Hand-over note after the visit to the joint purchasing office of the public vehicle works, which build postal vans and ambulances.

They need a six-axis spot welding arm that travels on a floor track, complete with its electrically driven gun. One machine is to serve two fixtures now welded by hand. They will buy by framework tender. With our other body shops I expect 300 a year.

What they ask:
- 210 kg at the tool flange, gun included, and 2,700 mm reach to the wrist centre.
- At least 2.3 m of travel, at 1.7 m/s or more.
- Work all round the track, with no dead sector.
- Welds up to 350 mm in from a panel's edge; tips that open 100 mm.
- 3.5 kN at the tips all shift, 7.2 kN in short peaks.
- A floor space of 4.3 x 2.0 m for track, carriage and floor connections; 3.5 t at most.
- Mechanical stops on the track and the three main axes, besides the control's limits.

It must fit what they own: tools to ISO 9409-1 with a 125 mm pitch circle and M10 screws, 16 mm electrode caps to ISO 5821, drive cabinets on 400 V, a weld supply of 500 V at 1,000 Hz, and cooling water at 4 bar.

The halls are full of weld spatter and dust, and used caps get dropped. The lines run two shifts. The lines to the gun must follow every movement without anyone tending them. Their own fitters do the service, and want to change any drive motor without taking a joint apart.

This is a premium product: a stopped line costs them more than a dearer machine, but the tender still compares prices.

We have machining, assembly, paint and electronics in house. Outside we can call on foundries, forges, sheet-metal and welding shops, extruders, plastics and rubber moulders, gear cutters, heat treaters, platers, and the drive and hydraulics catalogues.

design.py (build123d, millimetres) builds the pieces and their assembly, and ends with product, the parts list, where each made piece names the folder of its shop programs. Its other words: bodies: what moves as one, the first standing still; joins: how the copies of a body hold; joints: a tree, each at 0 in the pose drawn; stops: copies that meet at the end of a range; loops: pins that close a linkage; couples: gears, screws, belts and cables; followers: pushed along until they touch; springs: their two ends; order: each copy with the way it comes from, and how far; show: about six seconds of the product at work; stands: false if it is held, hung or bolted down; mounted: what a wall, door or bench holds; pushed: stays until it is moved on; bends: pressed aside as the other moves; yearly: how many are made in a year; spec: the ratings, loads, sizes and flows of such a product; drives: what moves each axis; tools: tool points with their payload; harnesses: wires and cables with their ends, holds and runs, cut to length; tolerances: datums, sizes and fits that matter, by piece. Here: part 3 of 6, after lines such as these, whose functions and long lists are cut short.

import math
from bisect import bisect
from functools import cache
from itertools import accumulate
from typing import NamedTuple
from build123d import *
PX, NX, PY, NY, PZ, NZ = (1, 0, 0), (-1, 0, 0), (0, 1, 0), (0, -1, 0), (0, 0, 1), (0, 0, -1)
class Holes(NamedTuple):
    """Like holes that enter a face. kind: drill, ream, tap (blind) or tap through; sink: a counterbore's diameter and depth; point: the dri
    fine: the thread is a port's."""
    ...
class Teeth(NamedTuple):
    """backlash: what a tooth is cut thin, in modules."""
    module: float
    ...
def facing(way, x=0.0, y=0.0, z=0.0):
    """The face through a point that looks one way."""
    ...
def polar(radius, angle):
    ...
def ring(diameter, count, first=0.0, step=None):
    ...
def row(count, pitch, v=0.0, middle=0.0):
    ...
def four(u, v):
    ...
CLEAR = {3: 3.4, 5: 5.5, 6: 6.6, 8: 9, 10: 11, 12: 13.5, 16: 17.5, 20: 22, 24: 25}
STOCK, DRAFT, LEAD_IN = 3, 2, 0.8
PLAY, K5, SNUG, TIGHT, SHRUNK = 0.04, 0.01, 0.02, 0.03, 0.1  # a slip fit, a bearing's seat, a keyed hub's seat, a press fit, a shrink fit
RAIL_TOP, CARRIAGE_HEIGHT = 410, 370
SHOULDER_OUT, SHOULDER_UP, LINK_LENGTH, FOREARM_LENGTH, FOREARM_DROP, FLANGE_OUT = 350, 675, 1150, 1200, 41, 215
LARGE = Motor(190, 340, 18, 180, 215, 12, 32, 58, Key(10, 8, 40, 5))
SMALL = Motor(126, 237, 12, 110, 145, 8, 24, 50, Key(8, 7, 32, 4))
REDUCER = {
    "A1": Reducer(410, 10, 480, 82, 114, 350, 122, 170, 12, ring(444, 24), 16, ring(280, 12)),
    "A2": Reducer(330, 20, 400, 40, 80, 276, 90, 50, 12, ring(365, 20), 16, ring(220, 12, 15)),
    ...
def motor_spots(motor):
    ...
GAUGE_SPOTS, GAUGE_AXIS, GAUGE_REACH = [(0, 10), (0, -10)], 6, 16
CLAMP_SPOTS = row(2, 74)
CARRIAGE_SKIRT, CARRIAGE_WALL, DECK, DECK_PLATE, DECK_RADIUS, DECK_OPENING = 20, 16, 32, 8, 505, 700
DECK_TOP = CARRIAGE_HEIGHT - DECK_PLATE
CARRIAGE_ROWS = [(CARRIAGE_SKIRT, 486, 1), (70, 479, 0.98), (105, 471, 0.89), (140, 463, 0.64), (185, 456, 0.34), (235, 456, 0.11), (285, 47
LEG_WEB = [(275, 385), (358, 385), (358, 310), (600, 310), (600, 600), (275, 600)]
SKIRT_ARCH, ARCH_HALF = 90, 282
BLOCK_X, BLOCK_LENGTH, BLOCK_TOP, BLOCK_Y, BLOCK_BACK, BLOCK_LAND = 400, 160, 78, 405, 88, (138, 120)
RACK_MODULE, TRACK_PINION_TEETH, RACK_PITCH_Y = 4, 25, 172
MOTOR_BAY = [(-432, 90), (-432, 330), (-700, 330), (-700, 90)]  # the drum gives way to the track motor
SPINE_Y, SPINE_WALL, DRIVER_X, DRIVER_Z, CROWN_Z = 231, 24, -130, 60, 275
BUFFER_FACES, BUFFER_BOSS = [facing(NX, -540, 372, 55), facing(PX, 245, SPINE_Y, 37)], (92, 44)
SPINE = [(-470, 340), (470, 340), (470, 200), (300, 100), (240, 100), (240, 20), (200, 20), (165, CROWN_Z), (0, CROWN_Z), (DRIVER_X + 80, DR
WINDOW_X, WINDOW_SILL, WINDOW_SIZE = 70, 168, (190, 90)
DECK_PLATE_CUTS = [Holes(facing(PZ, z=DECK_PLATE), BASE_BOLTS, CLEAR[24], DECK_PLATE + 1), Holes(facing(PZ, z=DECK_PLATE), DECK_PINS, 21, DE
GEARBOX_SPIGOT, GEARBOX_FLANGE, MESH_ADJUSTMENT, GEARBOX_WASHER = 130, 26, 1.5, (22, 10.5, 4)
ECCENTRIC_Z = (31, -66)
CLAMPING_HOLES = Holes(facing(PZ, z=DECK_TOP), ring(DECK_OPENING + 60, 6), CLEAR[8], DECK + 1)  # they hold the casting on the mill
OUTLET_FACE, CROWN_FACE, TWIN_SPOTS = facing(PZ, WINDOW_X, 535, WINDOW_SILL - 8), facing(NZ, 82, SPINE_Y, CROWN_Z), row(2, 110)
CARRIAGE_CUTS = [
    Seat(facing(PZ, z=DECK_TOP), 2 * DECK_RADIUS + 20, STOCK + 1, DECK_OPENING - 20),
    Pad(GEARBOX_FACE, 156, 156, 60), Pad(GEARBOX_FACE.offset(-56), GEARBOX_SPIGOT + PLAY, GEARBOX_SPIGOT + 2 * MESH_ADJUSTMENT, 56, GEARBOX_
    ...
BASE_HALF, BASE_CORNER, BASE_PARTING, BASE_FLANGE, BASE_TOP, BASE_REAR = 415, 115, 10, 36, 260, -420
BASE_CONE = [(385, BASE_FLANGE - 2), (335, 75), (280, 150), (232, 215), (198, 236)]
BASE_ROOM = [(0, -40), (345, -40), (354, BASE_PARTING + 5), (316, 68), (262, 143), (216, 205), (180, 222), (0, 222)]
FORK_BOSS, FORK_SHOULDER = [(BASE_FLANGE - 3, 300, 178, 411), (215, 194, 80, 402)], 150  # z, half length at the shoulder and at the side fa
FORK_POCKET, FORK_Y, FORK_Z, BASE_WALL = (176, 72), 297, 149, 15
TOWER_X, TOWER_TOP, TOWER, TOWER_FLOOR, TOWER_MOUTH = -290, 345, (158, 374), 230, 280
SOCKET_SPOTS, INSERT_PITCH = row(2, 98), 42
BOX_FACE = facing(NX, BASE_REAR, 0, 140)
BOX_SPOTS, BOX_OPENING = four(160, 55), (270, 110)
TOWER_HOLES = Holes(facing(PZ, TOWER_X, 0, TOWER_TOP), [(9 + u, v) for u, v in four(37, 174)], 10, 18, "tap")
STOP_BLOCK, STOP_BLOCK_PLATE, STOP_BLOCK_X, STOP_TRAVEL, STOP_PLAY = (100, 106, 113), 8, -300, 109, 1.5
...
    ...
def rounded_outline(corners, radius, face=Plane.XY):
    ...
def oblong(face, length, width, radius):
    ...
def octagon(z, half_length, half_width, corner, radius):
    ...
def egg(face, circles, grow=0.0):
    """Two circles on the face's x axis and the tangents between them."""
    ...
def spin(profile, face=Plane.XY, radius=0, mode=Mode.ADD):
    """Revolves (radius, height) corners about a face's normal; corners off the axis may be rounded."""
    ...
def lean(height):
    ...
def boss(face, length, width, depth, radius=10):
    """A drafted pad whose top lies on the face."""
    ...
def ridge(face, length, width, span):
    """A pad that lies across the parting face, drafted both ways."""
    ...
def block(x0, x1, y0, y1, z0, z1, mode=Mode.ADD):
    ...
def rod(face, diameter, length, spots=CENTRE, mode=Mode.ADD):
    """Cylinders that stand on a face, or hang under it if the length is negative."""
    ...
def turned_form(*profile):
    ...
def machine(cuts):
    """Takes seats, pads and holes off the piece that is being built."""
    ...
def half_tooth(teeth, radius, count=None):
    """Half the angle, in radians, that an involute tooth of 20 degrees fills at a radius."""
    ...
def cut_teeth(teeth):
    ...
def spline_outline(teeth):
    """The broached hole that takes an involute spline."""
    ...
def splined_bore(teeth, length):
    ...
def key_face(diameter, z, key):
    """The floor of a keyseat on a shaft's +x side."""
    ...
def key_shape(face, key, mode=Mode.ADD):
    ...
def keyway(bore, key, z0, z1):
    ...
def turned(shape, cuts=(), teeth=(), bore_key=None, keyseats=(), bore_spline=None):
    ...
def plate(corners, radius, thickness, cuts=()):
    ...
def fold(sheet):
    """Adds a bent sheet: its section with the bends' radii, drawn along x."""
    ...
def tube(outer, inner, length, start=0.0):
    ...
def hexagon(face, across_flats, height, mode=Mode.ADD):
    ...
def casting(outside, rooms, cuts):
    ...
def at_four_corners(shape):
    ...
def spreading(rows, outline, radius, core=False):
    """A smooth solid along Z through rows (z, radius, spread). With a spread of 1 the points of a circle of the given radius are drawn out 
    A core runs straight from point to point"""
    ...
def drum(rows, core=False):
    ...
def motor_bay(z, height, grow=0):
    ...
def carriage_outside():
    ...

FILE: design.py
@cache
def carriage_rooms():
    under, (diameter, depth) = DECK_TOP - DECK, BUFFER_BOSS
    rows = [(z - 12, radius - CARRIAGE_WALL - 4 * (z > 250), 0.85 * spread) for z, radius, spread in CARRIAGE_ROWS[:-2]]
    with BuildPart() as web:
        extrude(rounded_outline(LEG_WEB, 20, facing(PZ, z=BLOCK_TOP - STOCK)), 190)
    with BuildPart() as rooms:
        add(drum([*rows, (under, CARRIAGE_ROWS[-2][1] - CARRIAGE_WALL - 2, 0)], core=True))
        add(at_four_corners(web.part), mode=Mode.SUBTRACT)
        motor_bay(SKIRT_ARCH + 10, CARRIAGE_HEIGHT, CARRIAGE_WALL)
        for way, far in ((PX, ARCH_HALF), (NX, MOTOR_BAY[0][1])):
            extrude(oblong(facing(way, way[0] * 380, (far - ARCH_HALF) / 2, 30), far + ARCH_HALF, 2 * (SKIRT_ARCH - 30), 50), 130)
        for sx, sy in four(1, 1):
            extrude(oblong(facing(PZ, sx * BLOCK_X, sy * (BLOCK_Y + 2)), BLOCK_LENGTH + 20, 2 * BLOCK_BACK + 2, 4), BLOCK_TOP - STOCK)
        block(-600, 600, -600, 600, -40, CARRIAGE_SKIRT - 1, Mode.SUBTRACT)
        extrude(rounded_outline(SPINE, 10, facing(NY, y=SPINE_Y)), SPINE_WALL / 2, both=True, mode=Mode.SUBTRACT)
        rod(BUFFER_FACES[1], diameter, -depth, mode=Mode.SUBTRACT)
        rod(facing(PZ, z=under - 1), DECK_OPENING, DECK + STOCK + 2)
        extrude(oblong(facing(PY, WINDOW_X, 380, WINDOW_SILL + WINDOW_SIZE[1] / 2), *WINDOW_SIZE, 25), 110)
    return rooms.part


def make_carriage():
    return casting(carriage_outside(), carriage_rooms(), [*CARRIAGE_CUTS, CLAMPING_HOLES])


def make_deck_plate():
    with BuildPart() as deck:
        with BuildSketch():
            Circle(DECK_RADIUS)
            Circle(DECK_OPENING / 2, mode=Mode.SUBTRACT)
        extrude(amount=DECK_PLATE)
        motor_bay(0, DECK_PLATE)
        machine(DECK_PLATE_CUTS)
    return deck.part


def fork_boss(z, long, short, wide, radius=24):
    return rounded_outline([(sx * u, sy * v) for sx, sy in four(1, 1) for u, v in [(long, FORK_SHOULDER), (short, wide)][::sx * sy]], radius, facing(PZ, z=z))


@cache
def base_outside():
    with BuildPart() as outside:
        loft([octagon(z, half, half, BASE_CORNER, 40) for z, half in ((BASE_PARTING, BASE_HALF), (BASE_FLANGE, BASE_HALF - 1))])
        fillet(outside.edges().group_by(Axis.Z)[-1], 5)
        for sx, sy in four(1, 1):
            corners = [(408, 225), (408, 296), (296, 408), (225, 408), (225, 320), (320, 225)]
            extrude(rounded_outline([(sx * u, sy * v) for u, v in corners], 20, facing(PZ, z=BASE_PARTING)), -BASE_PARTING - STOCK, taper=5)
        with BuildSketch(Plane.XZ):
            with BuildLine():
                Spline(*BASE_CONE)
                Polyline(BASE_CONE[-1], (195, BASE_TOP + 5 + STOCK), (0, BASE_TOP + 5 + STOCK), (0, BASE_CONE[0][1]), BASE_CONE[0])
            make_face()
        revolve(axis=Axis.Z)
        rear = BASE_REAR - STOCK
        for low, high in ([fork_boss(*level) for level in FORK_BOSS],
                          (oblong(facing(PZ, rear + 124, 0, BASE_PARTING), 253, 400, 14), oblong(facing(PZ, rear + 124, 0, 225), 245, 384, 14))):
            with BuildPart():
                hump = loft([low, high])
                fillet(hump.edges().group_by(Axis.Z)[-1], 10)
        boss(TOWER_HOLES.face.offset(STOCK), *TOWER, 135, 16)
    return outside.part


@cache
def base_rooms():
    with BuildPart() as rooms:
        spin(BASE_ROOM, radius=12)
        loft([fork_boss(z, long - inset, short - inset, wide - BASE_WALL - 3) for (_, long, short, wide), z, inset in zip(FORK_BOSS, (BASE_PARTING - 1, FORK_BOSS[1][0] - BASE_WALL), (10, 14))])
        for y in (FORK_Y, -FORK_Y):
            extrude(oblong(facing(PX, 0, y + math.copysign(10, y), FORK_Z + 10), FORK_POCKET[0] + 2 * BASE_WALL + 20, FORK_POCKET[1] + 2 * BASE_WALL + 20, 24), BASE_HALF, both=True, mode=Mode.SUBTRACT)
            extrude(oblong(facing(PX, 0, y, FORK_Z), *FORK_POCKET, 12), 250, both=True)
        loft([oblong(facing(PZ, BASE_REAR + 140, 0, z), 228, width, 14) for z, width in ((BASE_PARTING - 1, 364), (208, 350))])
        rod(facing(PZ, z=200), 140, BASE_TOP - 190)
        extrude(oblong(BOX_FACE.offset(10), *BOX_OPENING, 25), -50)
        (sill, lintel), top, front = TOWER_NOTCH, TOWER_TOP + STOCK + 1, TOWER_X + TOWER[0] / 2 + 6
        extrude(oblong(facing(PZ, STOP_BLOCK_X, 0, TOWER_FLOOR), STOP_BLOCK[0] + 2 * STOP_PLAY, STOP_BLOCK[1] + 2 * STOP_TRAVEL, 4), top - TOWER_FLOOR)
        block(STOP_BLOCK_X, front, -TOWER_MOUTH / 2, TOWER_MOUTH / 2, sill, top)
        with BuildPart():  # the cam's way through the tower
            spin([(-front, sill), (NOSE_X + NOSE_D / 2 + 6, sill), (NOSE_X + NOSE_D / 2 + 6, lintel), (-front, lintel)], radius=15)
            block(BASE_REAR, front, -TOWER[1] / 2 - 6, TOWER[1] / 2 + 6, TOWER_FLOOR, top, Mode.INTERSECT)
        extrude(oblong(BASE_CLAMP_FACES[1].offset(STOCK), 286, 50, 10), -30, mode=Mode.SUBTRACT)
    return rooms.part


def make_base():
    return casting(base_outside(), base_rooms(), BASE_CUTS)


def stop_lug(centre, levels):
    """A lug along y beside a joint. Each level is a y, and the corners of its section as radius and angle about the joint's centre."""
    loft([rounded_outline([polar(*corner) for corner in corners], 6, facing(NY, centre.X, y, centre.Z)) for y, corners in levels], ruled=True)


def a3_lug(rows):
    low, high = A3_STOP_ANGLES
    stop_lug(A3_FACE.origin, [(y, [(inner, low - toe), (outer, low - ahead), (outer, high + ahead), (inner, high + toe)]) for y, inner, outer, toe, ahead in rows])


@cache
def column_outside():
    with BuildPart() as outside:
        add(flowing([(x, z0, z1, -left, right, 3.4, 0) for x, z0, z1, left, right in COLUMN_ROWS], Plane.XZ))
        add(spreading([(z, COLLAR_RADIUS + change, spread) for z, change, spread in COLLAR_ROWS], COLLAR_OUTLINE, COLLAR_RADIUS))
        with BuildPart():  # the barrel round the A2 motor, with its rolled rim
            barrel = POCKET_RADIUS + 2 * POCKET_RIM
            with BuildSketch(Plane(POCKET_FACE.origin, PX, NZ).rotated((0, 180, 0))):
                with BuildLine():
                    ThreePointArc((barrel, 0), (barrel - POCKET_RIM, -POCKET_RIM), (POCKET_RADIUS, 0))
                    Polyline((POCKET_RADIUS, 0), (0, 0), (0, POCKET_FACE.origin.Y), (barrel + 5, POCKET_FACE.origin.Y), (barrel, 0))
                make_face()
            revolve(axis=Axis(POCKET_FACE.origin, PY))
        spin([(0, 0), (203, 0), (200, -A2_FACE_Y + 6), (0, -A2_FACE_Y + 6)], facing(NY, SHOULDER_OUT, -4, SHOULDER_UP))
        spin([(0, STOCK), (46, STOCK), (56, -180), (59, -270), (0, -270)], PIVOT_FACE)
        boss(BRACKET_FACE.offset(STOCK), 164, 38, 66)
        for way, seat in zip((1, -1), A2_STOP_ANGLES):
            stop_lug(A2_FACE.origin, [(y, [(inner, seat - way * 4 * ahead), (outer, seat - way * ahead), (outer - 4, seat + way * back), (195, seat + way * tail)]) for y, inner, outer, ahead, back, tail in A2_LUG])
        ridge(TAIL_PAD, 54, 32, 70)
        extrude(rounded_outline(SHOULDER_GUSSET, 10, facing(NY)), 62, taper=DRAFT)
        for x, z, radius in TAIL_LUGS:
            spin([(0, -40), (radius - 2, -40), (radius, 0), (radius - 2, 40), (0, 40)], facing(NY, x, 0, z))
        spin([(0, STOCK), (206, STOCK), (210, 150), (0, 150)], A2_FACE, mode=Mode.SUBTRACT)
    return outside.part


def core_section(x, z0, z1, left, right):
    """The column's core is twelve-sided"""
    side = [(u, -v) for u, v in CORE_CORNER[::-1]] + CORE_CORNER
    return rounded_outline([(reach * u, (z0 + z1) / 2 + way * v * (z1 - z0) / 2) for reach, way in ((left, 1), (-right, -1)) for u, v in side], 0, Plane.YZ.offset(x))


@cache
def column_rooms():
    wall = COLUMN_WALL
    rows = [(x, z0 + wall + 4, z1 - wall - 2, left - wall - 2, right - wall) for x, z0, z1, left, right in COLUMN_ROWS if -400 < x < SHOULDER_OUT]
    with BuildPart() as rooms:
        loft([core_section(*sizes) for sizes in COLUMN_TAIL_ROOM + rows], ruled=True)
        add(spreading([(z + 8, COLLAR_RADIUS + change - wall - 6, 0.94 * spread) for z, change, spread in COLLAR_ROWS[1:-1]], COLLAR_OUTLINE, COLLAR_RADIUS, core=True))
        spin([(0, -300), (POCKET_RADIUS + 13, -300), (POCKET_RADIUS + 13, -80), (POCKET_RADIUS - 8, -45), (0, -45)], POCKET_FACE)
        rod(PIVOT_FACE.offset(STOCK + 1), PIVOT_PIN_D - 2 * STOCK, -240)
        block(-600, 600, -300, 300, 0, WELL_FLOOR + STOCK, Mode.SUBTRACT)
        spin([(0, STOCK), (138, STOCK), (170, -17), (224, -17), (228, -200), (0, -200)], A2_MOTOR_FACE, mode=Mode.SUBTRACT)
        loft([oblong(facing(PZ, WELL_X, 0, WELL_FLOOR + STOCK), *WELL, 16), oblong(facing(PZ, WELL_X, 0, 840), WELL[0] + 10, WELL[1] + 4, 30)])
        spin([(0, -212), (POCKET_RADIUS - 6, -212), (POCKET_RADIUS + 1, 0), (POCKET_RADIUS + 1, 30), (0, 30)], POCKET_FACE)
        rod(facing(PZ, z=400), 120, 60)
        spin([(0, COLLAR_Z - 10), (200, COLLAR_Z - 10), (200, COLLAR_Z + 11), (207, COLLAR_Z + 13), (207, WELL_FLOOR - 32), (202, WELL_FLOOR - 27), (0, WELL_FLOOR - 27)])
        extrude(rounded_outline(SIDE_WINDOW, 22, facing(NY, y=60)), -160)
        extrude(oblong(facing(NY, HOSE_WINDOW[0], -60, HOSE_WINDOW[1]), *HOSE_WINDOW[2:], 40), 150)
        rod(A2_FACE.offset(-20), 318, 20 + STOCK + 1)
    return rooms.part


def make_column():
    return casting(column_outside(), column_rooms(), COLUMN_CUTS)


@cache
def link_outside():
    with BuildPart() as outside:
        add(flowing([(x, y0, y1, -half, half, LINK_FULLNESS, 0) for x, y0, y1, half in LINK_ROWS]))
        for x, y, radius, depth in ((0, A2_HUB_Y, 166, 90), (LINK_LENGTH, A3_HUB_Y, 148, 45)):
            spin([(0, STOCK + 5), (radius, STOCK + 5), (radius, -depth), (0, -depth)], facing(PY, x, y))
        with BuildPart():  # the lug for the counterbalance
            lug = loft([egg(Plane((LUG_X, y, 0), PZ, NY), [((90, 0), LUG_RADIUS + 12), ((LUG_Z, 0), LUG_RADIUS)]) for y in (BALANCER_Y - 20, LUG_FACE_Y - STOCK)])
            fillet(lug.edges().group_by(Axis.Y)[0], 18)
        with BuildPart():  # the horn for the transport lock
            horn = loft([oblong(facing(PZ, HORN[0] - 15, -281, 110), 130, 52, 20), oblong(facing(PZ, HORN[0], -276, HORN[1] + 25), 60, 34, 15)])
            fillet(horn.edges().group_by(Axis.Z)[-1], 12)
        cam = Plane((0, A2_STOP_Y, 0), PY, (polar(1, CAM_ANGLE)[0], 0, polar(1, CAM_ANGLE)[1]))
        loft([oblong(cam.offset(150), 44, 70, 8), oblong(cam.offset(A2_STOP_RADIUS + 12), 40, 44, 8)])
        spin([(0, 22), (24, 22), (26, -30), (46, -70), (46, -90), (0, -90)], facing(PY, LINK_LENGTH - A3_STOP_RADIUS, A3_STOP_Y))  # the horn that meets A3's buffers
        for face in LINK_CLAMP_FACES:
            x, y, _ = face.offset(STOCK).origin
            ridge(facing(PZ, x, y + 20), 44, 40, 112)
        for face in LINK_GAUGES:  # the ears for the gauge cartridges
            x, y, _ = face.offset(STOCK).origin
            ridge(facing(PZ, x - 12, y - 36), 42, 72, 36)
        with BuildPart():  # the nose at the elbow
            nose = extrude(egg(facing(NY, LINK_LENGTH, A3_HUB_Y - 4), [((130, 0), 36), ((168, 0), 22)]), 56)
            fillet(nose.edges().group_by(Axis.Y)[0], 10)
    return outside.part


@cache
def link_rooms():
    with BuildPart() as rooms:
        add(flowing([(x, y0 + LINK_WALL, y1 - LINK_WALL, LINK_WALL - half, half - LINK_WALL, LINK_FULLNESS - 1, 0) for x, y0, y1, half in [*LINK_ROWS[5:13], LINK_ROOM_END]]))
        spin([(0, STOCK), (134, STOCK), (146, 250), (0, 250)], SHOULDER_HOLES.face.rotated((0, 180, 0)), 6)
        spin([(0, STOCK), (118, STOCK), (126, 122), (0, 122)], ELBOW_HOLES.face, 6)
        spin([(0, 0), (ELBOW_MOUTH_D[0] / 2, 0), (ELBOW_MOUTH_D[1] / 2, 85), (0, 85)], ELBOW_MOUTH)  # the pocket's mouth is drawn out toward the shoulder
        extrude(oblong(facing(PX, LINK_ROOM_END[0] - 8, -295, 0), 74, 130, 30), 96)
        rod(CORE_HOLE, CORE_HOLE_D, 60)
        sweep_of_rod = [(LUG_X + u, LUG_Z + v) for u, v in ((50, -22), (130, 30), (130, 80), (-184, 80), (-184, -50), (-109, -100), (16, -90))]
        extrude(rounded_outline(sweep_of_rod, 15, facing(NY, y=BALANCER_Y)), 27, both=True)
    return rooms.part


def make_link_arm():
    return casting(link_outside(), link_rooms(), LINK_CUTS)


@cache
def forearm_outside():
    rows = [(FOREARM_REAR - STOCK, *FOREARM_ROWS[0][1:]), *FOREARM_ROWS[1:-1], (FOREARM_FRONT + STOCK, *FOREARM_ROWS[-1][1:])]
    with BuildPart() as outside:
        add(flowing([(x, z0, z1, -left, right, n, 0) for x, z0, z1, left, right, n in rows], Plane.XZ, 3))
        spin([(0, 10), (159, 10), (162, -100), (0, -100)], A3_FACE)
        boss(A3_MOTOR_FACE.offset(STOCK), 196, 196, 30, 20)
        ridge(facing(NY, CONDUIT_PAD_FACE.origin.X, 0, CONDUIT_PAD_FACE.origin.Z + STOCK - 20), 104, 40, 44)
        spin([(0, STOCK), (50, STOCK), (52, -30), (0, -30)], A6_CABLE_FACE)
        for x in TOP_PAD_X:
            ridge(facing(NY, x, 0, TOP_PAD_Z + STOCK - 45), 44, 90, 80)
        a3_lug(A3_LUG)
        spin([(0, STOCK), (168, STOCK), (172, 100), (0, 100)], A3_FACE, mode=Mode.SUBTRACT)
    return outside.part


@cache
def forearm_rooms():
    wall = FOREARM_WALL
    rows = [(FOREARM_REAR + 28, -178, 118, -50, 66, 4, 0), (-90, -178, 126, -50, 84, 4, 0), (0, -176, 136, -50, 92, 4, 0), (150, -168, 120, -52, 94, 3.5, 0),
            *[(x, z0 + wall, z1 - wall, wall - left, right - wall, n, 0) for x, z0, z1, left, right, n in FOREARM_ROWS[4:-1]], (725, -142, 60, -101, 101, 2, 0)]
    with BuildPart() as rooms:
        add(flowing(rows, Plane.XZ))
        rod(FRONT_FACE.offset(STOCK + 1), 196, -70)
        rod(A3_FACE.offset(STOCK + 1), 244, -70)
        a3_lug(A3_LUG_ROOM)
    return rooms.part


def make_forearm():
    return casting(forearm_outside(), forearm_rooms(), FOREARM_CUTS)


@cache
def wrist_body_outside():
    with BuildPart() as outside:
        add(flowing([(x, -wide, wide, -high, high, n, 0) for x, wide, high, n in NECK_ROWS]))
        spin([(0, -STOCK - 4), (96, -STOCK - 4), (94, 17), (91, 20), (0, 20)], facing(PX, NECK_REAR))
        with BuildSketch(NECK_HOLES.face):
            with PolarLocations(math.hypot(*NECK_HOLES.spots[0]) + 15, len(NECK_HOLES.spots), 15):
                SlotCenterToCenter(30, NECK_FLUTE[0])
        extrude(amount=NECK_FLUTE[1], mode=Mode.SUBTRACT)
        spin([(0, HEAD_RIGHT - STOCK - 2), (HEAD_RADIUS, HEAD_RIGHT - STOCK), (HEAD_RADIUS, HEAD_LEFT - 19), (HEAD_FLANGE, HEAD_LEFT - 16), (HEAD_FLANGE, HEAD_LEFT + 3 + STOCK), (0, HEAD_LEFT + 6 + STOCK)], facing(PY))
    return outside.part


@cache
def wrist_body_rooms():
    with BuildPart() as rooms:
        spin([(0, HEAD_RIGHT - 6), (29, HEAD_RIGHT - 6), (29, -34), (44, -28), (44, HEAD_LEFT + 10), (0, HEAD_LEFT + 10)], facing(PY))
        spin([(0, 0), (32, 0), (40, 24), (40, 42), (30, 50), (18, 50), (18, 40 - NECK_REAR), (0, 40 - NECK_REAR)], facing(NX))
    return rooms.part

def make_wrist_body():
    return casting(wrist_body_outside(), wrist_body_rooms(), [*WRIST_BODY_CUTS, A5_NOTCH])


@cache
def swing_outside():
    with BuildPart() as outside:
        spin([(r, x) for x, r in BRIDGE], facing(PX))
        rod(facing(NY, CROSS_X), 66, 60)
        with BuildPart():
            lobe = extrude(egg(facing(PY, y=RING_Y[0]), LOBE), RING_Y[1] - RING_Y[0] + STOCK)
            fillet(lobe.edges().group_by(Axis.Y)[0], 6)
        with BuildPart():
            arm = extrude(egg(facing(NY, y=ARM_Y[0]), EGG), ARM_Y[0] - ARM_Y[1] + STOCK)
            fillet(arm.edges().group_by(Axis.Y)[-1], 16)
    return outside.part


@cache
def swing_rooms():
    with BuildPart() as rooms:
        rod(facing(PY, y=RING_Y[0] - 1), REDUCER["A5"].body - 2 * STOCK - 2, RING_Y[1] - RING_Y[0] + 30)
        extrude(egg(facing(NY, y=POCKET_FLOOR_Y - STOCK), EGG, -22), 56)
        spin([(0, 117), (22, 117), (22, 145), (80, 145), (80, 200), (0, 200)], facing(PX))
        rod(facing(NY, CROSS_X, -13), 44, 90)
    return rooms.part


def make_swing_housing():
    return casting(swing_outside(), swing_rooms(), SWING_CUTS + SWING_JIG_HOLES)


# Track

def channel(width, height, wall, length, cuts=()):
    with BuildPart() as piece:
        with BuildSketch(Plane.YZ):
            Rectangle(width, height, align=(Align.MIN, Align.CENTER))
            with Locations((wall, 0)):
                Rectangle(width, height - 2 * wall, align=(Align.MIN, Align.CENTER), mode=Mode.SUBTRACT)
        extrude(amount=length / 2, both=True)
        machine(cuts)
    return piece.part


def make_girder():
    return channel(GIRDER_WIDTH, GIRDER_HEIGHT, GIRDER_WALL, MODULE_LENGTH, WEB_CUTS + FLANGE_CUTS)


def make_girder_back():
    return channel(BACK_WIDTH, BACK_HEIGHT, BACK_WALL, BACK_LENGTH)


def make_girder_rib():
    return plate(four(RIB_SIZE[0] / 2, RIB_SIZE[1] / 2), 12, GIRDER_WALL)


def make_cross_tie():
    return plate(four(CROSS_TIE[0] / 2, CROSS_TIE[1] / 2), 0, CROSS_TIE[2], CROSS_TIE_CUTS)


def make_end_plate():
    with BuildPart() as end:
        extrude(rounded_outline(END_PLATE, 6), GIRDER_WALL)
        extrude([oblong(facing(PZ, *spot), *CABLE_WINDOW, 20).face() for spot in CABLE_WINDOWS], GIRDER_WALL, mode=Mode.SUBTRACT)
        machine([JOINT_HOLES, JOINT_PINS])
    return end.part


def make_stop_plate():
    return plate(four(STOP_PLATE[0] / 2, STOP_PLATE[1] / 2), 0, STOP_PLATE[2], [STOP_PLATE_HOLES])


def make_end_stop():
    return plate(four(END_STOP[0] / 2, END_STOP[1] / 2), 0, END_STOP[2], END_STOP_CUTS)


def make_foot_plate():
    return plate(FOOT_PLATE, 15, PLATE, FOOT_CUTS)


def make_rack_ledge():
    return plate(four(MODULE_LENGTH / 2, LEDGE[0] / 2), 0, LEDGE[1] + SKIM, [LEDGE_SEAT, *LEDGE_CUTS])


def make_rack_cover():
    with BuildPart() as cover:
        fold(RACK_COVER)
        machine([RACK_COVER_HOLES])
    return cover.part


def make_rail():
    return plate(four(RAIL_LENGTH / 2, RAIL_WIDTH / 2), 0, RAIL_HEIGHT, [*RAIL_CUTS, *RAIL_DOWEL_HOLES, RAIL_NOTCH])


def make_rack():
    m, slope = RACK_MODULE, math.tan(math.radians(20))
    half = m * (math.pi / 4 + TRACK_TEETH.backlash / 2)
    with BuildPart() as rack:
        with BuildSketch():
            with Locations((0, -m)):
                Rectangle(RACK_LENGTH, RACK_BACK + m, align=(Align.CENTER, Align.MIN))
            with Locations(*row(RACK_TEETH + 1, math.pi * m)):
                Polygon(*[(way * (half - y * slope), y) for way, y in ((-1, -m), (1, -m), (1, 1.25 * m), (-1, 1.25 * m))], align=None, mode=Mode.SUBTRACT)
        extrude(amount=RACK_FACE)
        machine(RACK_CUTS)
    return rack.part


def make_tread_cover():
    length, width, height = TREAD_RIB
    top = TREAD.corners[1][1]
    with BuildPart() as rib:
        loft([oblong(facing(PZ, z=z), width + 2 * grow, length + 2 * grow, TREAD_RIB_CORNER + grow) for z, grow in ((0, height), (height, 0))])
    with BuildPart() as cover:
        fold(TREAD)
        for z, mode in ((top, Mode.ADD), (top - TREAD.thickness, Mode.SUBTRACT)):
            with Locations(*[(x, y, z) for x, y in TREAD_RIBS]):
                add(rib.part, mode=mode)
        machine(TREAD_CUTS)
    return cover.part


def make_chain_trough():
    with BuildPart() as trough:
        fold(TROUGH)
        extrude(oblong(facing(PZ, *TROUGH_WINDOW[0], GIRDER_BOTTOM), *TROUGH_WINDOW[1:], 20), TROUGH.thickness, mode=Mode.SUBTRACT)
        machine([TROUGH_HOLES, *TROUGH_CUTS])
    return trough.part


def make_chain_driver():
    with BuildPart() as driver:
        fold(DRIVER)
        machine([DRIVER_HOLES, *DRIVER_CUTS])
    return driver.part


def make_track_pinion():
    return turned(TRACK_PINION, teeth=[TRACK_TEETH], bore_key=GEARBOX_KEY)


# Base and column

@cache
def stop_cam_outside():
    r, half, (length, width, height) = NOSE_D / 2, NOSE_HEIGHT / 2, CAM_RIB
    with BuildPart() as outside:
        extrude(rounded_outline(STOP_CAM, 10, facing(PZ, z=STOP_CAM_FOOT)), -STOP_CAM_FOOT - STOCK, taper=DRAFT)
        boss(facing(PZ, NOSE_X + 8 - length / 2, 0, STOP_CAM_FOOT + height), length, width, height)
        spin([(0, -half), (r - lean(half), -half), (r, 0), (r - lean(half), half), (0, half)], facing(PZ, NOSE_X, 0, STOP_CAM_FOOT), 14)
    return outside.part


def make_stop_cam():
    return casting(stop_cam_outside(), Part(), STOP_CAM_CUTS)


def make_tower_cover():
    return plate(TOWER_COVER, 16, TOWER_COVER_THICKNESS, TOWER_COVER_CUTS)


def make_connector_box():
    with BuildPart() as tray:
        fold(BOX_TRAY)
        extrude(oblong(ENTRY_FACE, *ENTRY_CUTOUT, 3), -BOX_TRAY.thickness, mode=Mode.SUBTRACT)
        for face in SOCKET_FACES.values():
            extrude(oblong(face, *SOCKET_CUTOUT, 3), -BOX_TRAY.thickness, mode=Mode.SUBTRACT)
        machine([BOX_HOLES, *BOX_TRAY_CUTS])
    return tray.part


def make_box_side():
    with BuildPart() as side:
        with BuildSketch() as outline:
            Rectangle(BOX_DEPTH, BOX_HEIGHT, align=Align.MIN)
            fillet(outline.vertices().group_by(Axis.Y)[0], BOX_TRAY.radius + BOX_WALL)
        extrude(amount=BOX_WALL)
    return side.part


def make_valve_tab():
    with BuildPart() as tab:
        with BuildSketch() as outline:
            Rectangle(*VALVE_TAB[:2])
            fillet(outline.vertices().group_by(Axis.X)[-1], 20)
        extrude(amount=VALVE_TAB[2])
        machine([VALVE_PORTS])
    return tab.part


def box_frame(thickness, cuts):
    with BuildPart() as frame:
        with BuildSketch():
            Rectangle(*BOX_RIM)
            RectangleRounded(*(size - 2 * RIM_WIDTH for size in BOX_RIM), 6, mode=Mode.SUBTRACT)
        extrude(amount=thickness)
        machine(cuts)
    return frame.part


def make_box_rim():
    return box_frame(RIM_THICKNESS, RIM_CUTS)


def make_box_gasket():
    return box_frame(GASKET_THICKNESS, [Holes(facing(NZ), BOX_LID_SPOTS, CLEAR[5], GASKET_THICKNESS)])


def make_connector_box_lid():
    return plate(four(BOX_WIDTH / 2, BOX_DEPTH / 2), 2, BOX_WALL, [Holes(facing(NZ), BOX_LID_SPOTS, CLEAR[5], BOX_WALL)])


def make_resolver_board():
    return plate(four(BOARD_SIZE[0] / 2, BOARD_SIZE[1] / 2), 0, BOARD_SIZE[2], [Holes(facing(PZ, z=BOARD_SIZE[2]), BOARD_SPOTS, 3.2, 2)])


def make_clamp_bracket():
    with BuildPart() as bracket:
        fold(CLAMP_BRACKET)
        machine([CLAMP_BRACKET_HOLES, *CLAMP_BRACKET_CUTS])
    return bracket.part


def make_cable_tube():
    return turned(CABLE_TUBE)


def make_a1_pinion():
    return turned(A1_PINION, [A1_PINION_HOLE], teeth=[A1_PINION_TEETH], bore_key=LARGE.key)


# Counterbalance

def make_rear_eye():
    return turned(REAR_EYE, REAR_EYE_CUTS)


def make_cylinder_bottom():
    return turned(CYLINDER_BOTTOM, BOTTOM_CUTS)


def make_cylinder_barrel():
    return turned(BARREL)


def make_manifold():
    return plate(four(MANIFOLD[0] / 2, MANIFOLD[1] / 2), 0, MANIFOLD[2], MANIFOLD_CUTS)


def make_gland():
    return turned(GLAND, [GLAND_HOLES])


def make_piston():
    return turned(PISTON, [PISTON_THREAD])


def make_piston_rod():
    return turned(PISTON_ROD)


def make_pivot_pin():
    return turned(PIVOT_PIN)


# Wrist

def make_gear_case():
    return turned(GEAR_CASE, GEAR_CASE_CUTS)


def make_a4_pinion_shaft():
    return turned(PINION_SHAFT["A4"], teeth=[PINION_TEETH["A4"]], keyseats=[PINION_KEYSEAT])


def make_a5_pinion_shaft():
    return turned(PINION_SHAFT["A5"], teeth=[PINION_TEETH["A5"]], keyseats=[PINION_KEYSEAT])


def make_a4_gear():
    return turned(A4_GEAR, teeth=[SPUR_TEETH], bore_spline=A4_SPLINE)


def make_a5_gear():
    return turned(A5_GEAR, teeth=[SPUR_TEETH], bore_spline=REAR_SPLINE)


def make_a5_tube():
    return turned(A5_TUBE, teeth=[REAR_SPLINE, FRONT_SPLINE])


def make_a6_shaft():
    return turned(A6_SHAFT, teeth=A6_SPLINES)


def make_cross_shaft():
    return turned(CROSS_SHAFT, teeth=CROSS_SPLINES)


def make_bearing_sleeve():
    return turned(SLEEVE, [SLEEVE_HOLES])


def make_train_gear():
    return turned(TRAIN_GEAR, teeth=[TRAIN_TEETH], bore_spline=FINE_SPLINE)


def make_idler_gear():
    return turned(IDLER, teeth=[IDLER_TEETH])


def make_idler_pin():
    return turned(IDLER_PIN)


@cache
def lobe_cover_outside():
    with BuildPart() as outside:
        with BuildSketch(Plane.XZ):
            with BuildLine():
                ThreePointArc(*LOBE_DOME)
                Polyline(LOBE_DOME[-1], *LOBE_DISH, (0, LOBE_DISH[-1][1]), (0, -STOCK), (LOBE_RADIUS, -STOCK), LOBE_DOME[0])
            make_face()
        revolve(axis=Axis.Z)
    return outside.part


@cache
def lobe_cover_rooms():
    with BuildPart() as rooms:
        spin(LOBE_ROOM)
    return rooms.part


def make_lobe_cover():
    return casting(lobe_cover_outside(), lobe_cover_rooms(), LOBE_CUTS)


@cache
def side_cover_outside():
    with BuildPart() as outside:
        loft([egg(facing(PZ, z=-STOCK), EGG), egg(facing(PZ, z=EGG_COVER_HEIGHT), EGG, -1.5)])
        fillet(outside.edges().group_by(Axis.Z)[-1], 7)
    return outside.part


def make_side_cover():
    return casting(side_cover_outside(), Part(), EGG_COVER_CUTS)


def make_tool_flange():
    return turned(TOOL_FLANGE, TOOL_FLANGE_CUTS)


# Hose retractor

def make_retractor_tray():
    with BuildPart() as tray:
        fold(RETRACTOR_TRAY)
        machine([Holes(TRAY_FLOOR, TRAY_SCREW_SPOTS, CLEAR[10], 5), TRAY_CLAMP_HOLES, *TRAY_CUTS])
    return tray.part


def make_retractor_lid():
    middle, top = sum(RETRACTOR_Y) / 2, facing(PZ, z=RETRACTOR_TOP + RETRACTOR_LID.thickness)
    with BuildPart() as lid:
        fold(RETRACTOR_LID)
        machine([Holes(top, [(middle - y, x) for x, y in TRAY_LID_SPOTS], CLEAR[5], 4), Holes(top, [(middle - TOP_RAIL_AT[1], TOP_RAIL_AT[0] + u) for u, _ in TOP_RAIL_SPOTS], CLEAR[8], 4)])
    return lid.part


def make_retractor_spring():
    return tube(SPRING_D, SPRING_D - 2 * SPRING_WIRE, SPRING_FITTED)


def make_top_rail():
    return plate(four(TOP_RAIL[0] / 2, TOP_RAIL[1] / 2), 0, TOP_RAIL[2], TOP_RAIL_CUTS)


# Welding gun

def make_gun_adapter():
    return turned(ADAPTER, ADAPTER_PADS + ADAPTER_CUTS)


def make_holder_arm():
    return plate(HOLDER_ARM, 14, HOLDER_ARM_THICKNESS, HOLDER_ARM_CUTS)


def make_gun_mount():
    return plate([(way * GUN_GAP / 2, MOUNT_Z[end]) for way, end in ((-1, 0), (1, 0), (1, 1), (-1, 1))], 3, MOUNT_THICKNESS, MOUNT_CUTS)


def make_gun_side_plate():
    with BuildPart() as side:
        with BuildSketch():
            add(rounded_outline(SIDE_PLATE, 12))
            for window in PLATE_WINDOWS:
                add(rounded_outline(window, 10), mode=Mode.SUBTRACT)
            for centre, diameter in PLATE_EYES:
                with Locations(centre):
                    Circle(diameter / 2, mode=Mode.SUBTRACT)
        extrude(amount=GUN_PLATE)
        machine(SIDE_PLATE_CUTS)
    return side.part


def make_frame_post():
    return turned(FRAME_POST, FRAME_POST_CUTS)


def make_fixed_arm():
    return plate(FIXED_ARM, 9, ARM_THICKNESS, FIXED_ARM_CUTS)


def make_fixed_holder():
    return plate(FIXED_HOLDER, 4, ARM_THICKNESS, FIXED_HOLDER_CUTS)


def make_insulating_bush():
    return turned(INSULATOR)

def make_bus_bar():
    return plate([(BUS_BAR_X[end], way * BUS_BAR[0] / 2) for end, way in ((0, -1), (1, -1), (1, 1), (0, 1))], 0, BUS_BAR[1], [BUS_BAR_HOLES])


def make_gun_lever():
    return plate(LEVER, 9, ARM_THICKNESS, LEVER_CUTS)


def make_electrode_holder():
    return plate(HOLDER, 12, ARM_THICKNESS, HOLDER_CUTS)


def make_fixed_shank():
    return turned(SHANK["fixed"], [SPANNER_HOLE])


def make_moving_shank():
    return turned(SHANK["moving"], [SPANNER_HOLE])


def make_water_tube(name):
    depth = PORT_DEPTHS[name][0] - 4
    return tube(WATER_TUBE[0] + PLAY, WATER_TUBE[1], depth + SHANK[name].length - SHANK_STUD, -depth)


def make_gun_pin():
    return turned(GUN_PIN)


def make_pivot_spacer():
    return turned(PIVOT_SPACER)


# Bought units. Servo motors stand on their flange at z = 0, with the shaft toward -z

def motor_stations(motor):
    """Where the front bearing, the magnets, the rear bearing, the brake and the resolver begin, and where the room ends."""
    return [round(motor.length * part) for part in (0.02, 0.14, 0.64, 0.72, 0.87, 0.97)]


def motor_sockets(motor, rear_outlet=False):
    """The mouths of the power and the resolver socket."""
    if rear_outlet:
        return [(-30, way * 22, motor.length + 16) for way in (1, -1)]
    return [(motor.square / 2 + 20, way * 24, motor.length - 75) for way in (1, -1)]


def make_motor(motor, rear_outlet=False):
    half, notch = motor.square / 2 - 3, motor.bolt_circle / 8 ** 0.5 - 1.2 * motor.screw
    quarter = [(half, notch), (notch, notch), (notch, half)]
    frame = [(sx * u, sy * v) for sx, sy in four(1, 1) for u, v in quarter[::sx * sy]]
    front, magnets, rear, brake, resolver, end = motor_stations(motor)
    r, cap = motor.shaft / 2, motor.length - 14
    with BuildPart() as stator:
        extrude(oblong(facing(PZ), motor.square, motor.square, 12), motor.flange)
        rod(facing(PZ), motor.spigot - PLAY, -4)
        for z0, z1 in ((motor.flange, rear - 2), (rear, resolver - 22), (resolver - 20, cap)):
            extrude(rounded_outline(frame, 5, facing(PZ, z=z0)), z1 - z0)
        spin([(0, 0), (half - 3, 0), (half - 3, cap), (half - 10, motor.length), (0, motor.length)])
        for x, y, z in motor_sockets(motor, rear_outlet):
            rod(facing(PZ, x, y, z), 26, -16 if rear_outlet else 48)
            if not rear_outlet:
                block(half - 5, x, y - 12, y + 12, z + 22, z + 46)
        steps = [(r + 8, -4), (r + 0.5, 3), (2 * r, front), (0.3 * motor.square, front + 14), (2 * r, rear), (0.36 * motor.square, brake), (2 * r, resolver)]
        spin([(0, -4), *[corner for (radius, z), (_, top) in zip(steps, [*steps[1:], (0, end)]) for corner in ((radius, z), (radius, top))], (0, end)], mode=Mode.SUBTRACT)
        rod(facing(PZ), CLEAR[motor.screw], motor.flange, motor_spots(motor), Mode.SUBTRACT)
        for spot in ring(2 * half - 40, 4):  # the end cap's sunk screws
            spin([(3.5, -4), (4.5, -4), (4.5, 0), (3.5, 0)], facing(PZ, *spot, motor.length), mode=Mode.SUBTRACT)
            hexagon(facing(PZ, *spot, motor.length), 3, -2.5, Mode.SUBTRACT)
    return stator.part


def make_rotor(motor):
    front, magnets, rear, brake, resolver, end = motor_stations(motor)
    with BuildPart() as rotor:
        rod(facing(PZ, z=-motor.shaft_length), motor.shaft, motor.shaft_length + end - 2)
        chamfer(rotor.edges().sort_by(Axis.Z)[0], LEAD_IN)
        rod(facing(PZ, z=front + 14.1), motor.shaft + 8, rear - front - 14.2)
        rod(facing(PZ, z=magnets), 0.6 * motor.square - 2, rear - magnets - 16)
        key_shape(key_face(motor.shaft, 3 + motor.key.length / 2 - motor.shaft_length, motor.key), motor.key)
    return rotor.part


def make_motor_bearing(motor):
    return tube(2 * motor.shaft, motor.shaft + PLAY, 14)


def make_motor_seal(motor):
    return tube(motor.shaft + 16, motor.shaft, 7, -4)


def make_brake(motor):
    *_, brake, resolver, _ = motor_stations(motor)
    return tube(0.72 * motor.square, motor.shaft + 0.4, resolver - brake, brake)


def make_resolver(motor):
    return tube(2 * motor.shaft, motor.shaft + 0.6, 16, motor_stations(motor)[4] + 3)


def carrier_holes(unit):
    return Holes(facing(PZ, z=unit.length), unit.carrier_spots, unit.carrier_screw, 2 * unit.carrier_screw, "tap")


def main_bearing_z(unit):
    return 4 - unit.spigot, unit.case_length - 14


def make_reducer_case(unit, cuts=(), notched=False):
    bore, (rear, front) = unit.carrier / 2 + 7, main_bearing_z(unit)
    lip, body, flange = unit.bore / 2 + 0.3, (unit.body - PLAY) / 2, unit.flange / 2
    with BuildPart() as case:
        spin([(bore, rear), (bore - 5, rear), (bore - 5, rear - 1), (lip, rear - 1), (lip, -unit.spigot), (body - 1, -unit.spigot),
              (body, 1 - unit.spigot), (body, 0), (flange - 1, 0), (flange, 1), (flange, unit.flange_width - 1), (flange - 1, unit.flange_width),
              (body, unit.flange_width), (body, unit.case_length), (bore, unit.case_length), (bore, front), (bore - 5, front), (bore - 5, rear + 12), (bore, rear + 12)])
        rod(facing(PZ), CLEAR[unit.case_screw], unit.flange_width, unit.case_spots, Mode.SUBTRACT)
        if notched:
            with BuildSketch(facing(PZ, z=unit.flange_width)):
                with PolarLocations(flange, len(unit.case_spots), 180 / len(unit.case_spots)):
                    RectangleRounded(44, 27, 8)
            extrude(amount=-40, mode=Mode.SUBTRACT)
        machine(cuts)
    return case.part


def make_reducer_carrier(unit):
    r, bore = (unit.carrier - PLAY) / 2, unit.bore / 2
    with BuildPart() as carrier:
        spin([(bore, 4 - unit.spigot), (r, 4 - unit.spigot), (r, unit.length - 1), (r - 1, unit.length), (bore, unit.length)])
        rod(facing(PZ, z=INPUT_BEARING[0] - PLAY), unit.bore + 12 + PLAY, INPUT_BEARING[1] + 2 * PLAY, mode=Mode.SUBTRACT)
        machine([carrier_holes(unit)])
    return carrier.part


def make_main_bearing(unit):
    return tube(unit.carrier + 14, unit.carrier + PLAY, 12)


def input_bearing(unit):
    start, width = INPUT_BEARING
    return turned_form(*[(unit.bore / 2 + r, start + z) for r, z in ((-1, 0), (6, 0), (6, width), (-1, width))])


def make_a1_centre_gear():
    teeth, hub = A1_CENTRE_TEETH, (REDUCER["A1"].bore - 2 * PLAY) / 2
    tip = teeth.module * (teeth.count + 2) / 2
    with BuildPart() as gear:
        spin([(70, teeth.start), (tip, teeth.start), (tip, teeth.start + teeth.width), (hub, teeth.start + teeth.width), (hub, 60), (70, 60)])
        add(input_bearing(REDUCER["A1"]))
        cut_teeth(teeth)
    return gear.part


def make_input_shaft(unit, reach):
    """The input gear of A2 or A3: a sleeve for the motor's shaft, whose flange lies reach behind the reducer."""
    mouth, floor, r, bore = 7 - reach, LARGE.shaft_length + 2 - reach, unit.bore / 2 - PLAY, (LARGE.shaft + PLAY) / 2
    waist = [(r, floor + 6), (18, floor + 12), (18, -unit.spigot - 8), (r, -unit.spigot - 2)] if reach > 120 else []
    with BuildPart() as shaft:
        spin([(bore, mouth), (r - 1, mouth), (r, mouth + 2), *waist, (r, unit.length - 10), (0, unit.length - 10), (0, floor), (bore, floor)])
        add(input_bearing(unit))
        keyway(LARGE.shaft, LARGE.key, mouth, floor)
    return shaft.part


def make_wrist_input(unit, shoulder, end, inner_end, spline, hollow=0, grooves=()):
    """A wrist reducer's input shaft, with a splined seat from its shoulder to its end."""
    with BuildPart() as shaft:
        rod(facing(PZ, z=shoulder), unit.bore - 2 * PLAY, inner_end - shoulder)
        rod(facing(PZ, z=shoulder), spline.module * (spline.count + 2) + TIGHT, end - shoulder)
        cut_teeth(spline)
        for d, z, width in grooves:
            spin([(d / 2, z), (unit.bore, z), (unit.bore, z + width), (d / 2, z + width)], mode=Mode.SUBTRACT)
        add(input_bearing(unit))
        if hollow:
            rod(facing(PZ, z=end), hollow, inner_end - end, mode=Mode.SUBTRACT)
    return shaft.part


def make_mitre_gear(module, count, face, mounting, hub, bore, spline, recess=0):
    """One of a matched pair; the cones meet at the origin, and a recess in the bore ends so far from it."""
    cone = module * count / 2 ** 0.5
    heights = [module * h for h in (-1.25, -0.5, 0, 0.5, 1)]
    slant = [math.pi / 4 + math.atan(h / cone) for h in heights]
    halves = [math.degrees(half_tooth(Teeth(module, count, 0, 0), cone + h, count * 2 ** 0.5) * 2 ** 0.5) for h in heights]
    tooth = [(math.tan(s), way * half) for way in (-1, 1) for s, half in list(zip(slant, halves))[::-way]]
    back, front = cone * 2 ** 0.5, (cone - face) * 2 ** 0.5
    toe, heel = (end / (1 + math.tan(slant[0])) + 0.5 for end in (front, back))
    with BuildPart() as gear:
        loft([rounded_outline([polar(z * spread, 360 * k / count + angle) for k in range(count) for spread, angle in tooth], 0, facing(PZ, z=z)) for z in (front / 3, heel + 1)], ruled=True)
        spin([(0, toe), (front - toe, toe), (front, 0), (back, 0), (back - heel, heel), (0, heel)], mode=Mode.INTERSECT)
        rod(facing(PZ, z=heel), hub, mounting - heel)
        rod(facing(PZ), bore, mounting, mode=Mode.SUBTRACT)
        splined_bore(spline, mounting)
        if recess:
            rod(facing(PZ), bore + 5, recess, mode=Mode.SUBTRACT)
    return gear.part


def make_connecting_shaft():
    length, bore = PINION_REAR + 24 - (FOREARM_REAR - FOREARM_LENGTH + 20), (SMALL.shaft + PLAY) / 2
    with BuildPart() as shaft:
        spin([(bore, 0), (20, 0), (20, 44), (15, 50), (15, length), (7.5 + PLAY, length), (7.5 + PLAY, length - 30), (13, length - 36), (13, 56), (bore, 50)])
        keyway(SMALL.shaft, SMALL.key, 0, 36)
        keyway(15, KEY5, length - 30, length)
        machine([HUB_SCREW_HOLE])
    return shaft.part


def make_sleeve_coupling():
    """It is pressed on the spline of A6's shaft; the motor's shaft slides in behind a web that keeps the oil from it."""
    wide, narrow, r = (SMALL.shaft + PLAY) / 2, FINE_BORE / 2, COUPLING_SEAL[1] / 2
    floor, web, length = CASE_BACK + SMALL.shaft_length + 1 - COUPLING_X, A6_SHAFT_X - 0.5 - COUPLING_X, COUPLING_FACE_X - COUPLING_X
    with BuildPart() as coupling:
        spin([(wide, 0), (r - 1, 0), (r, 2.5), (r, length), (narrow, length), (narrow, web), (0, web), (0, floor), (wide, floor)])
        keyway(SMALL.shaft, SMALL.key, 0, floor)
        extrude(rounded_outline(spline_outline(FINE_SPLINE), 0, facing(PZ, z=web)), length - web, mode=Mode.SUBTRACT)
    return coupling.part


def make_gearbox():
    with BuildPart() as gearbox:
        extrude(oblong(facing(PZ), 140, 140, 10), GEARBOX_FLANGE)
        spin([(20.05, -28), (64, -28), (GEARBOX_SPIGOT / 2, -26), (GEARBOX_SPIGOT / 2, 0), (68, 0), (68, GEARBOX_LENGTH - 28), (25, GEARBOX_LENGTH - 28), (25, 60), (45, 60), (45, 20), (20.05, 20)])
        extrude(oblong(facing(PZ, z=GEARBOX_LENGTH), LARGE.square, LARGE.square, 12), -28)
        spin([(0, -28), (20.05, -28), (20.05, 20), (45, 20), (45, 60), (25, 60), (25, GEARBOX_LENGTH - 5), (LARGE.spigot / 2, GEARBOX_LENGTH - 5), (LARGE.spigot / 2, GEARBOX_LENGTH), (0, GEARBOX_LENGTH)], mode=Mode.SUBTRACT)
        machine([*GEARBOX_CUTS, GEARBOX_ACCESS])
    return gearbox.part


def make_gearbox_output():
    diameter, length = GEARBOX_SHAFT
    with BuildPart() as shaft:
        rod(facing(PZ, z=-length), diameter, length + 21)
        rod(facing(PZ, z=20.1), 89.9, 39.8)
        key_shape(key_face(diameter, 29 - length, GEARBOX_KEY), GEARBOX_KEY)
    return shaft.part


def make_gearbox_input():
    with BuildPart() as hub:
        rod(facing(PZ, z=60.1), 49.9, GEARBOX_LENGTH - 67)
        rod(facing(PZ, z=GEARBOX_LENGTH), LARGE.shaft, -LARGE.shaft_length, mode=Mode.SUBTRACT)
        keyway(LARGE.shaft, LARGE.key, GEARBOX_LENGTH - LARGE.shaft_length, GEARBOX_LENGTH)
    return hub.part


def make_roller_block():
    """Three track rollers in a housing that reaches round the rail's outer edge. Each is set against the rail by the hexagon of its eccentric stud."""
    middle, (over, beside, under), gap = RAIL_Y - BLOCK_Y, ROLLER_D, K5
    edge = middle + RAIL_WIDTH / 2
    housing = [(-80, 4), (edge + 4, 4), (edge + 4, -44), (-8, -44), (-8, -100), (BLOCK_BACK, -100), (BLOCK_BACK, 72), (-74, 72), (-80, 66)]
    with BuildPart() as unit:
        extrude(rounded_outline(housing, 2, Plane.YZ), BLOCK_LENGTH / 2, both=True)
        extrude(oblong(facing(PZ, z=BLOCK_TOP), *BLOCK_LAND, 8), -8)
        rod(facing(PY, 0, middle - ROLLER_WIDTH[0] / 2, over / 2 + gap), over, ROLLER_WIDTH[0])
        rod(facing(PZ, 0, edge + beside / 2 + gap, -36), beside, ROLLER_WIDTH[1])
        rod(facing(PY, 0, -4, -RAIL_HEIGHT - under / 2 - gap), under, ROLLER_WIDTH[2])
        for face in (*[facing(PY, 0, BLOCK_BACK, z) for z in ECCENTRIC_Z], facing(NZ, 0, edge + beside / 2, -100)):
            hexagon(face, 14, -12, Mode.SUBTRACT)
        for way in (1, -1):  # the wipers
            block(way * (BLOCK_LENGTH / 2 - 1), way * (BLOCK_LENGTH / 2 + 4), middle - 32, middle + 32, 0.2, 22)
        machine(BLOCK_CUTS)
    return unit.part


def make_levelling_element():
    """Two threaded halves and a ball seat."""
    top = GIRDER_BOTTOM - PLATE
    return turned_form((11, 0), (40, 0), (40, 24), (30, 24), (30, 32), (40, 32), (40, 43), (38, 44), (38, top), (11, top))


def make_gauge_cartridge():
    with BuildPart() as gauge:
        extrude(oblong(facing(PZ), 12, 31, 3), 11)
        spin([(0, -14), (4.5, -14), (4.5, 11), (1.5, 11), (1.5, GAUGE_REACH - 2), (0, GAUGE_REACH - 0.5)], facing(PX, z=GAUGE_AXIS))
        machine([Holes(facing(PZ, z=11), GAUGE_SPOTS, CLEAR[5], 11, sink=(9, 5))])
    return gauge.part


def make_track_gauge():
    with BuildPart() as gauge:
        spin([(0, -73.5), (1.5, -72), (1.5, -68), (4.5, -68), (4.5, -24), (6, -24), (6, 18), (0, 18)])
        hexagon(facing(PZ), 17, 6)
    return gauge.part


def make_rack_oiler():
    """A cartridge on a stem, whose brush runs along the tips of the rack's teeth."""
    with BuildPart() as oiler:
        spin([(0, -112), (4.9, -112), (4.9, -76), (3, -74), (3, -14), (6, -14), (6, 8), (13, 14), (13, 104), (10, 108), (0, 108)])
        hexagon(facing(PZ), 17, 6)
    return oiler.part


def make_guide_band():
    groove, z, width = PISTON.grooves[1]
    with BuildPart() as band:
        add(tube(55 - PLAY, groove, width - 0.2, z + 0.1))
        block(0, groove, -1, 1, z, z + width, mode=Mode.SUBTRACT)
    return band.part


def make_set_screw(d, length):
    with BuildPart() as screw:
        spin([(0, -length), (d / 2 - 0.6, -length), (d / 2, 0.6 - length), (d / 2, 0), (0, 0)])
        hexagon(facing(PZ), d / 2, -0.8 * d, Mode.SUBTRACT)
    return screw.part


def make_energy_chain(keep):
    """The run that lies in the trough, with the bend, or the run that goes with the carriage; the links are drawn as one."""
    with BuildPart() as chain:
        for side, length in ((-1, CHAIN_FIXED_X - CHAIN_BEND_X), (1, CHAIN_MOVING_X - CHAIN_BEND_X)):
            with BuildSketch(facing(PX, z=side * CHAIN_RADIUS)) as link:
                Rectangle(CHAIN_WIDTH, CHAIN_HEIGHT)
                Rectangle(CHAIN_WIDTH - 14, CHAIN_HEIGHT - 8, mode=Mode.SUBTRACT)
            extrude(amount=length)
            with Locations(*[(x, 0, side * CHAIN_RADIUS) for x in range(CHAIN_PITCH // 2, length - 20, CHAIN_PITCH)]):
                Box(30, CHAIN_WIDTH - 14, CHAIN_HEIGHT, mode=Mode.SUBTRACT)
        revolve(link.sketch.faces(), Axis((0, 0, 0), NY), 180)
        split(bisect_by=facing(PZ, z=CHAIN_RADIUS - CHAIN_HEIGHT / 2 - 12), keep=keep)
    return chain.part


def make_chain_bracket():
    with BuildPart() as bracket:
        block(0, 40, -47, 47, 0, CHAIN_HEIGHT)
        block(40, 90, -47, 47, 0, 5)
        for y, diameter in CHAIN_LANES:
            rod(facing(PX, 0, y, CHAIN_HEIGHT / 2), diameter, 40, mode=Mode.SUBTRACT)
        rod(facing(PZ), CLEAR[6], 5, BRACKET_SPOTS, Mode.SUBTRACT)
    return bracket.part


def make_twin_clamp():
    with BuildPart() as clamp:
        extrude(oblong(facing(PZ), 132, 36, 6), 12)
        extrude(rounded_outline([(-44, 0), (44, 0), (44, 60), (-44, 60)], 5, Plane.XZ), 16, both=True)
        for x, diameter in CHAIN_LANES:
            rod(facing(PY, -x, -20, 34), diameter, 40, mode=Mode.SUBTRACT)
        rod(facing(PZ), CLEAR[8], 12, TWIN_SPOTS, Mode.SUBTRACT)
    return clamp.part


def make_hose_clamp(bore, height):
    """Two shells on a foot; the hose runs along y."""
    with BuildPart() as clamp:
        extrude(oblong(facing(PZ), 90, 40, 6), 12)
        block(-22, 22, -17, 17, 12, height)
        rod(facing(PY, 0, -20, height), bore + 14, 40)
        rod(facing(PY, 0, -20, height), bore, 40, mode=Mode.SUBTRACT)
        machine([Holes(facing(PZ, z=height + bore), CLAMP_SPOTS, CLEAR[8], height + bore, sink=(14, height + bore - 12))])
    return clamp.part


def slide_section(play=0.0):
    (width, height), neck = SLIDE_RAIL, 8 + play
    half = [(neck, 0), (neck, 3 - play), (width / 2 + play, 3 - play), (width / 2 + play, height + play)]
    return rounded_outline(half + [(-y, z) for y, z in half[::-1]], 0, Plane.YZ)


def make_slide_rail():
    reach = (RETRACTOR_STROKE + SLIDER_LENGTH) / 2
    with BuildPart() as rail:
        extrude(slide_section(), reach, both=True)
        for way in (1, -1):
            block(way * reach, way * (reach + SLIDE_STOP), -18, 18, 0, 10)
        machine([Holes(facing(PZ, z=10), SLIDE_SPOTS, CLEAR[5], 10, sink=(10, 7))])
    return rail.part


def make_hose_slider():
    """The hose slides through its eye; the rollers are drawn as one bow"""
    bow = BOW_RADIUS - HOSE_D / 2 - 1
    with BuildPart() as slider:
        spin([(0, 12), (bow, 12), (bow, CLAMP_HEIGHT + 30), (bow - 8, CLAMP_HEIGHT + 30), (bow - 8, 18), (0, 18)])
        split(bisect_by=facing(NX, SLIDER_SEAT))
        block(-SLIDER_LENGTH / 2, SLIDER_LENGTH / 2, -20, 20, 0.5, 16)
        for diameter, mode in ((SPRING_D + 4, Mode.ADD), (HOSE_D + 10, Mode.SUBTRACT)):
            rod(facing(PX, SLIDER_SEAT - 20, BOW_RADIUS, CLAMP_HEIGHT), diameter, 20, mode=mode)
        extrude(slide_section(0.1), SLIDER_LENGTH, both=True, mode=Mode.SUBTRACT)
    return slider.part


def make_ball_holder(height):
    """A ball grips the hose, which runs along y, and swivels in two shells; they are drawn as one"""
    with BuildPart() as holder:
        extrude(oblong(facing(PZ), 90, 44, 6), 12)
        block(-26, 26, -19, 19, 12, height)
        with Locations((0, 0, height)):
            Sphere(BALL_HOLDER_D / 2 - 3, rotation=(90, 0, 0))
        rod(facing(PY, 0, -15, height), BALL_HOLDER_D, 30)
        rod(facing(PY, 0, -44, height), HOSE_D + 16, 88)
        spin([(0, -50), (HOSE_D / 2 + 6, -50), (HOSE_D / 2, -26), (HOSE_D / 2, 26), (HOSE_D / 2 + 6, 50), (0, 50)], facing(PY, z=height), mode=Mode.SUBTRACT)
        machine([Holes(facing(PZ, z=height + HOSE_D), CLAMP_SPOTS, CLEAR[8], height + HOSE_D, sink=(14, height + HOSE_D - 12))])
    return holder.part


def make_tie_post(length):
    with BuildPart() as post:
        hexagon(facing(PZ), 13, length)
        rod(facing(PZ), 8, -12)
    return post.part


def make_supply_box():
    with BuildPart() as box:
        extrude(rounded_outline(SUPPLY_BOX, 6, Plane.YZ), -SUPPLY_BOX_LENGTH)
        for name, (y, z) in SUPPLY_SOCKETS.items():
            if name in ("motors", "weld"):
                extrude(oblong(facing(PX, 0, y, z), 76, 38, 5), SOCKET_DEPTH)
            else:
                rod(facing(PX, 0, y, z), 24, SOCKET_DEPTH)
    return box.part


def make_feed_through(round_d=0):
    """A flanged bulkhead socket: one oblong insert, or two round ones."""
    with BuildPart() as socket:
        extrude(oblong(facing(PZ), 112, 50, 5), 4)
        if round_d:
            rod(facing(PZ, z=-SOCKET_DEPTH), round_d, 2 * SOCKET_DEPTH, row(2, INSERT_PITCH))
        else:
            extrude(oblong(facing(PZ), SOCKET_CUTOUT[0] - 2, SOCKET_CUTOUT[1] - 2, 5), SOCKET_DEPTH, both=True)
        rod(facing(PZ), CLEAR[5], 4, SOCKET_SPOTS, Mode.SUBTRACT)
    return socket.part
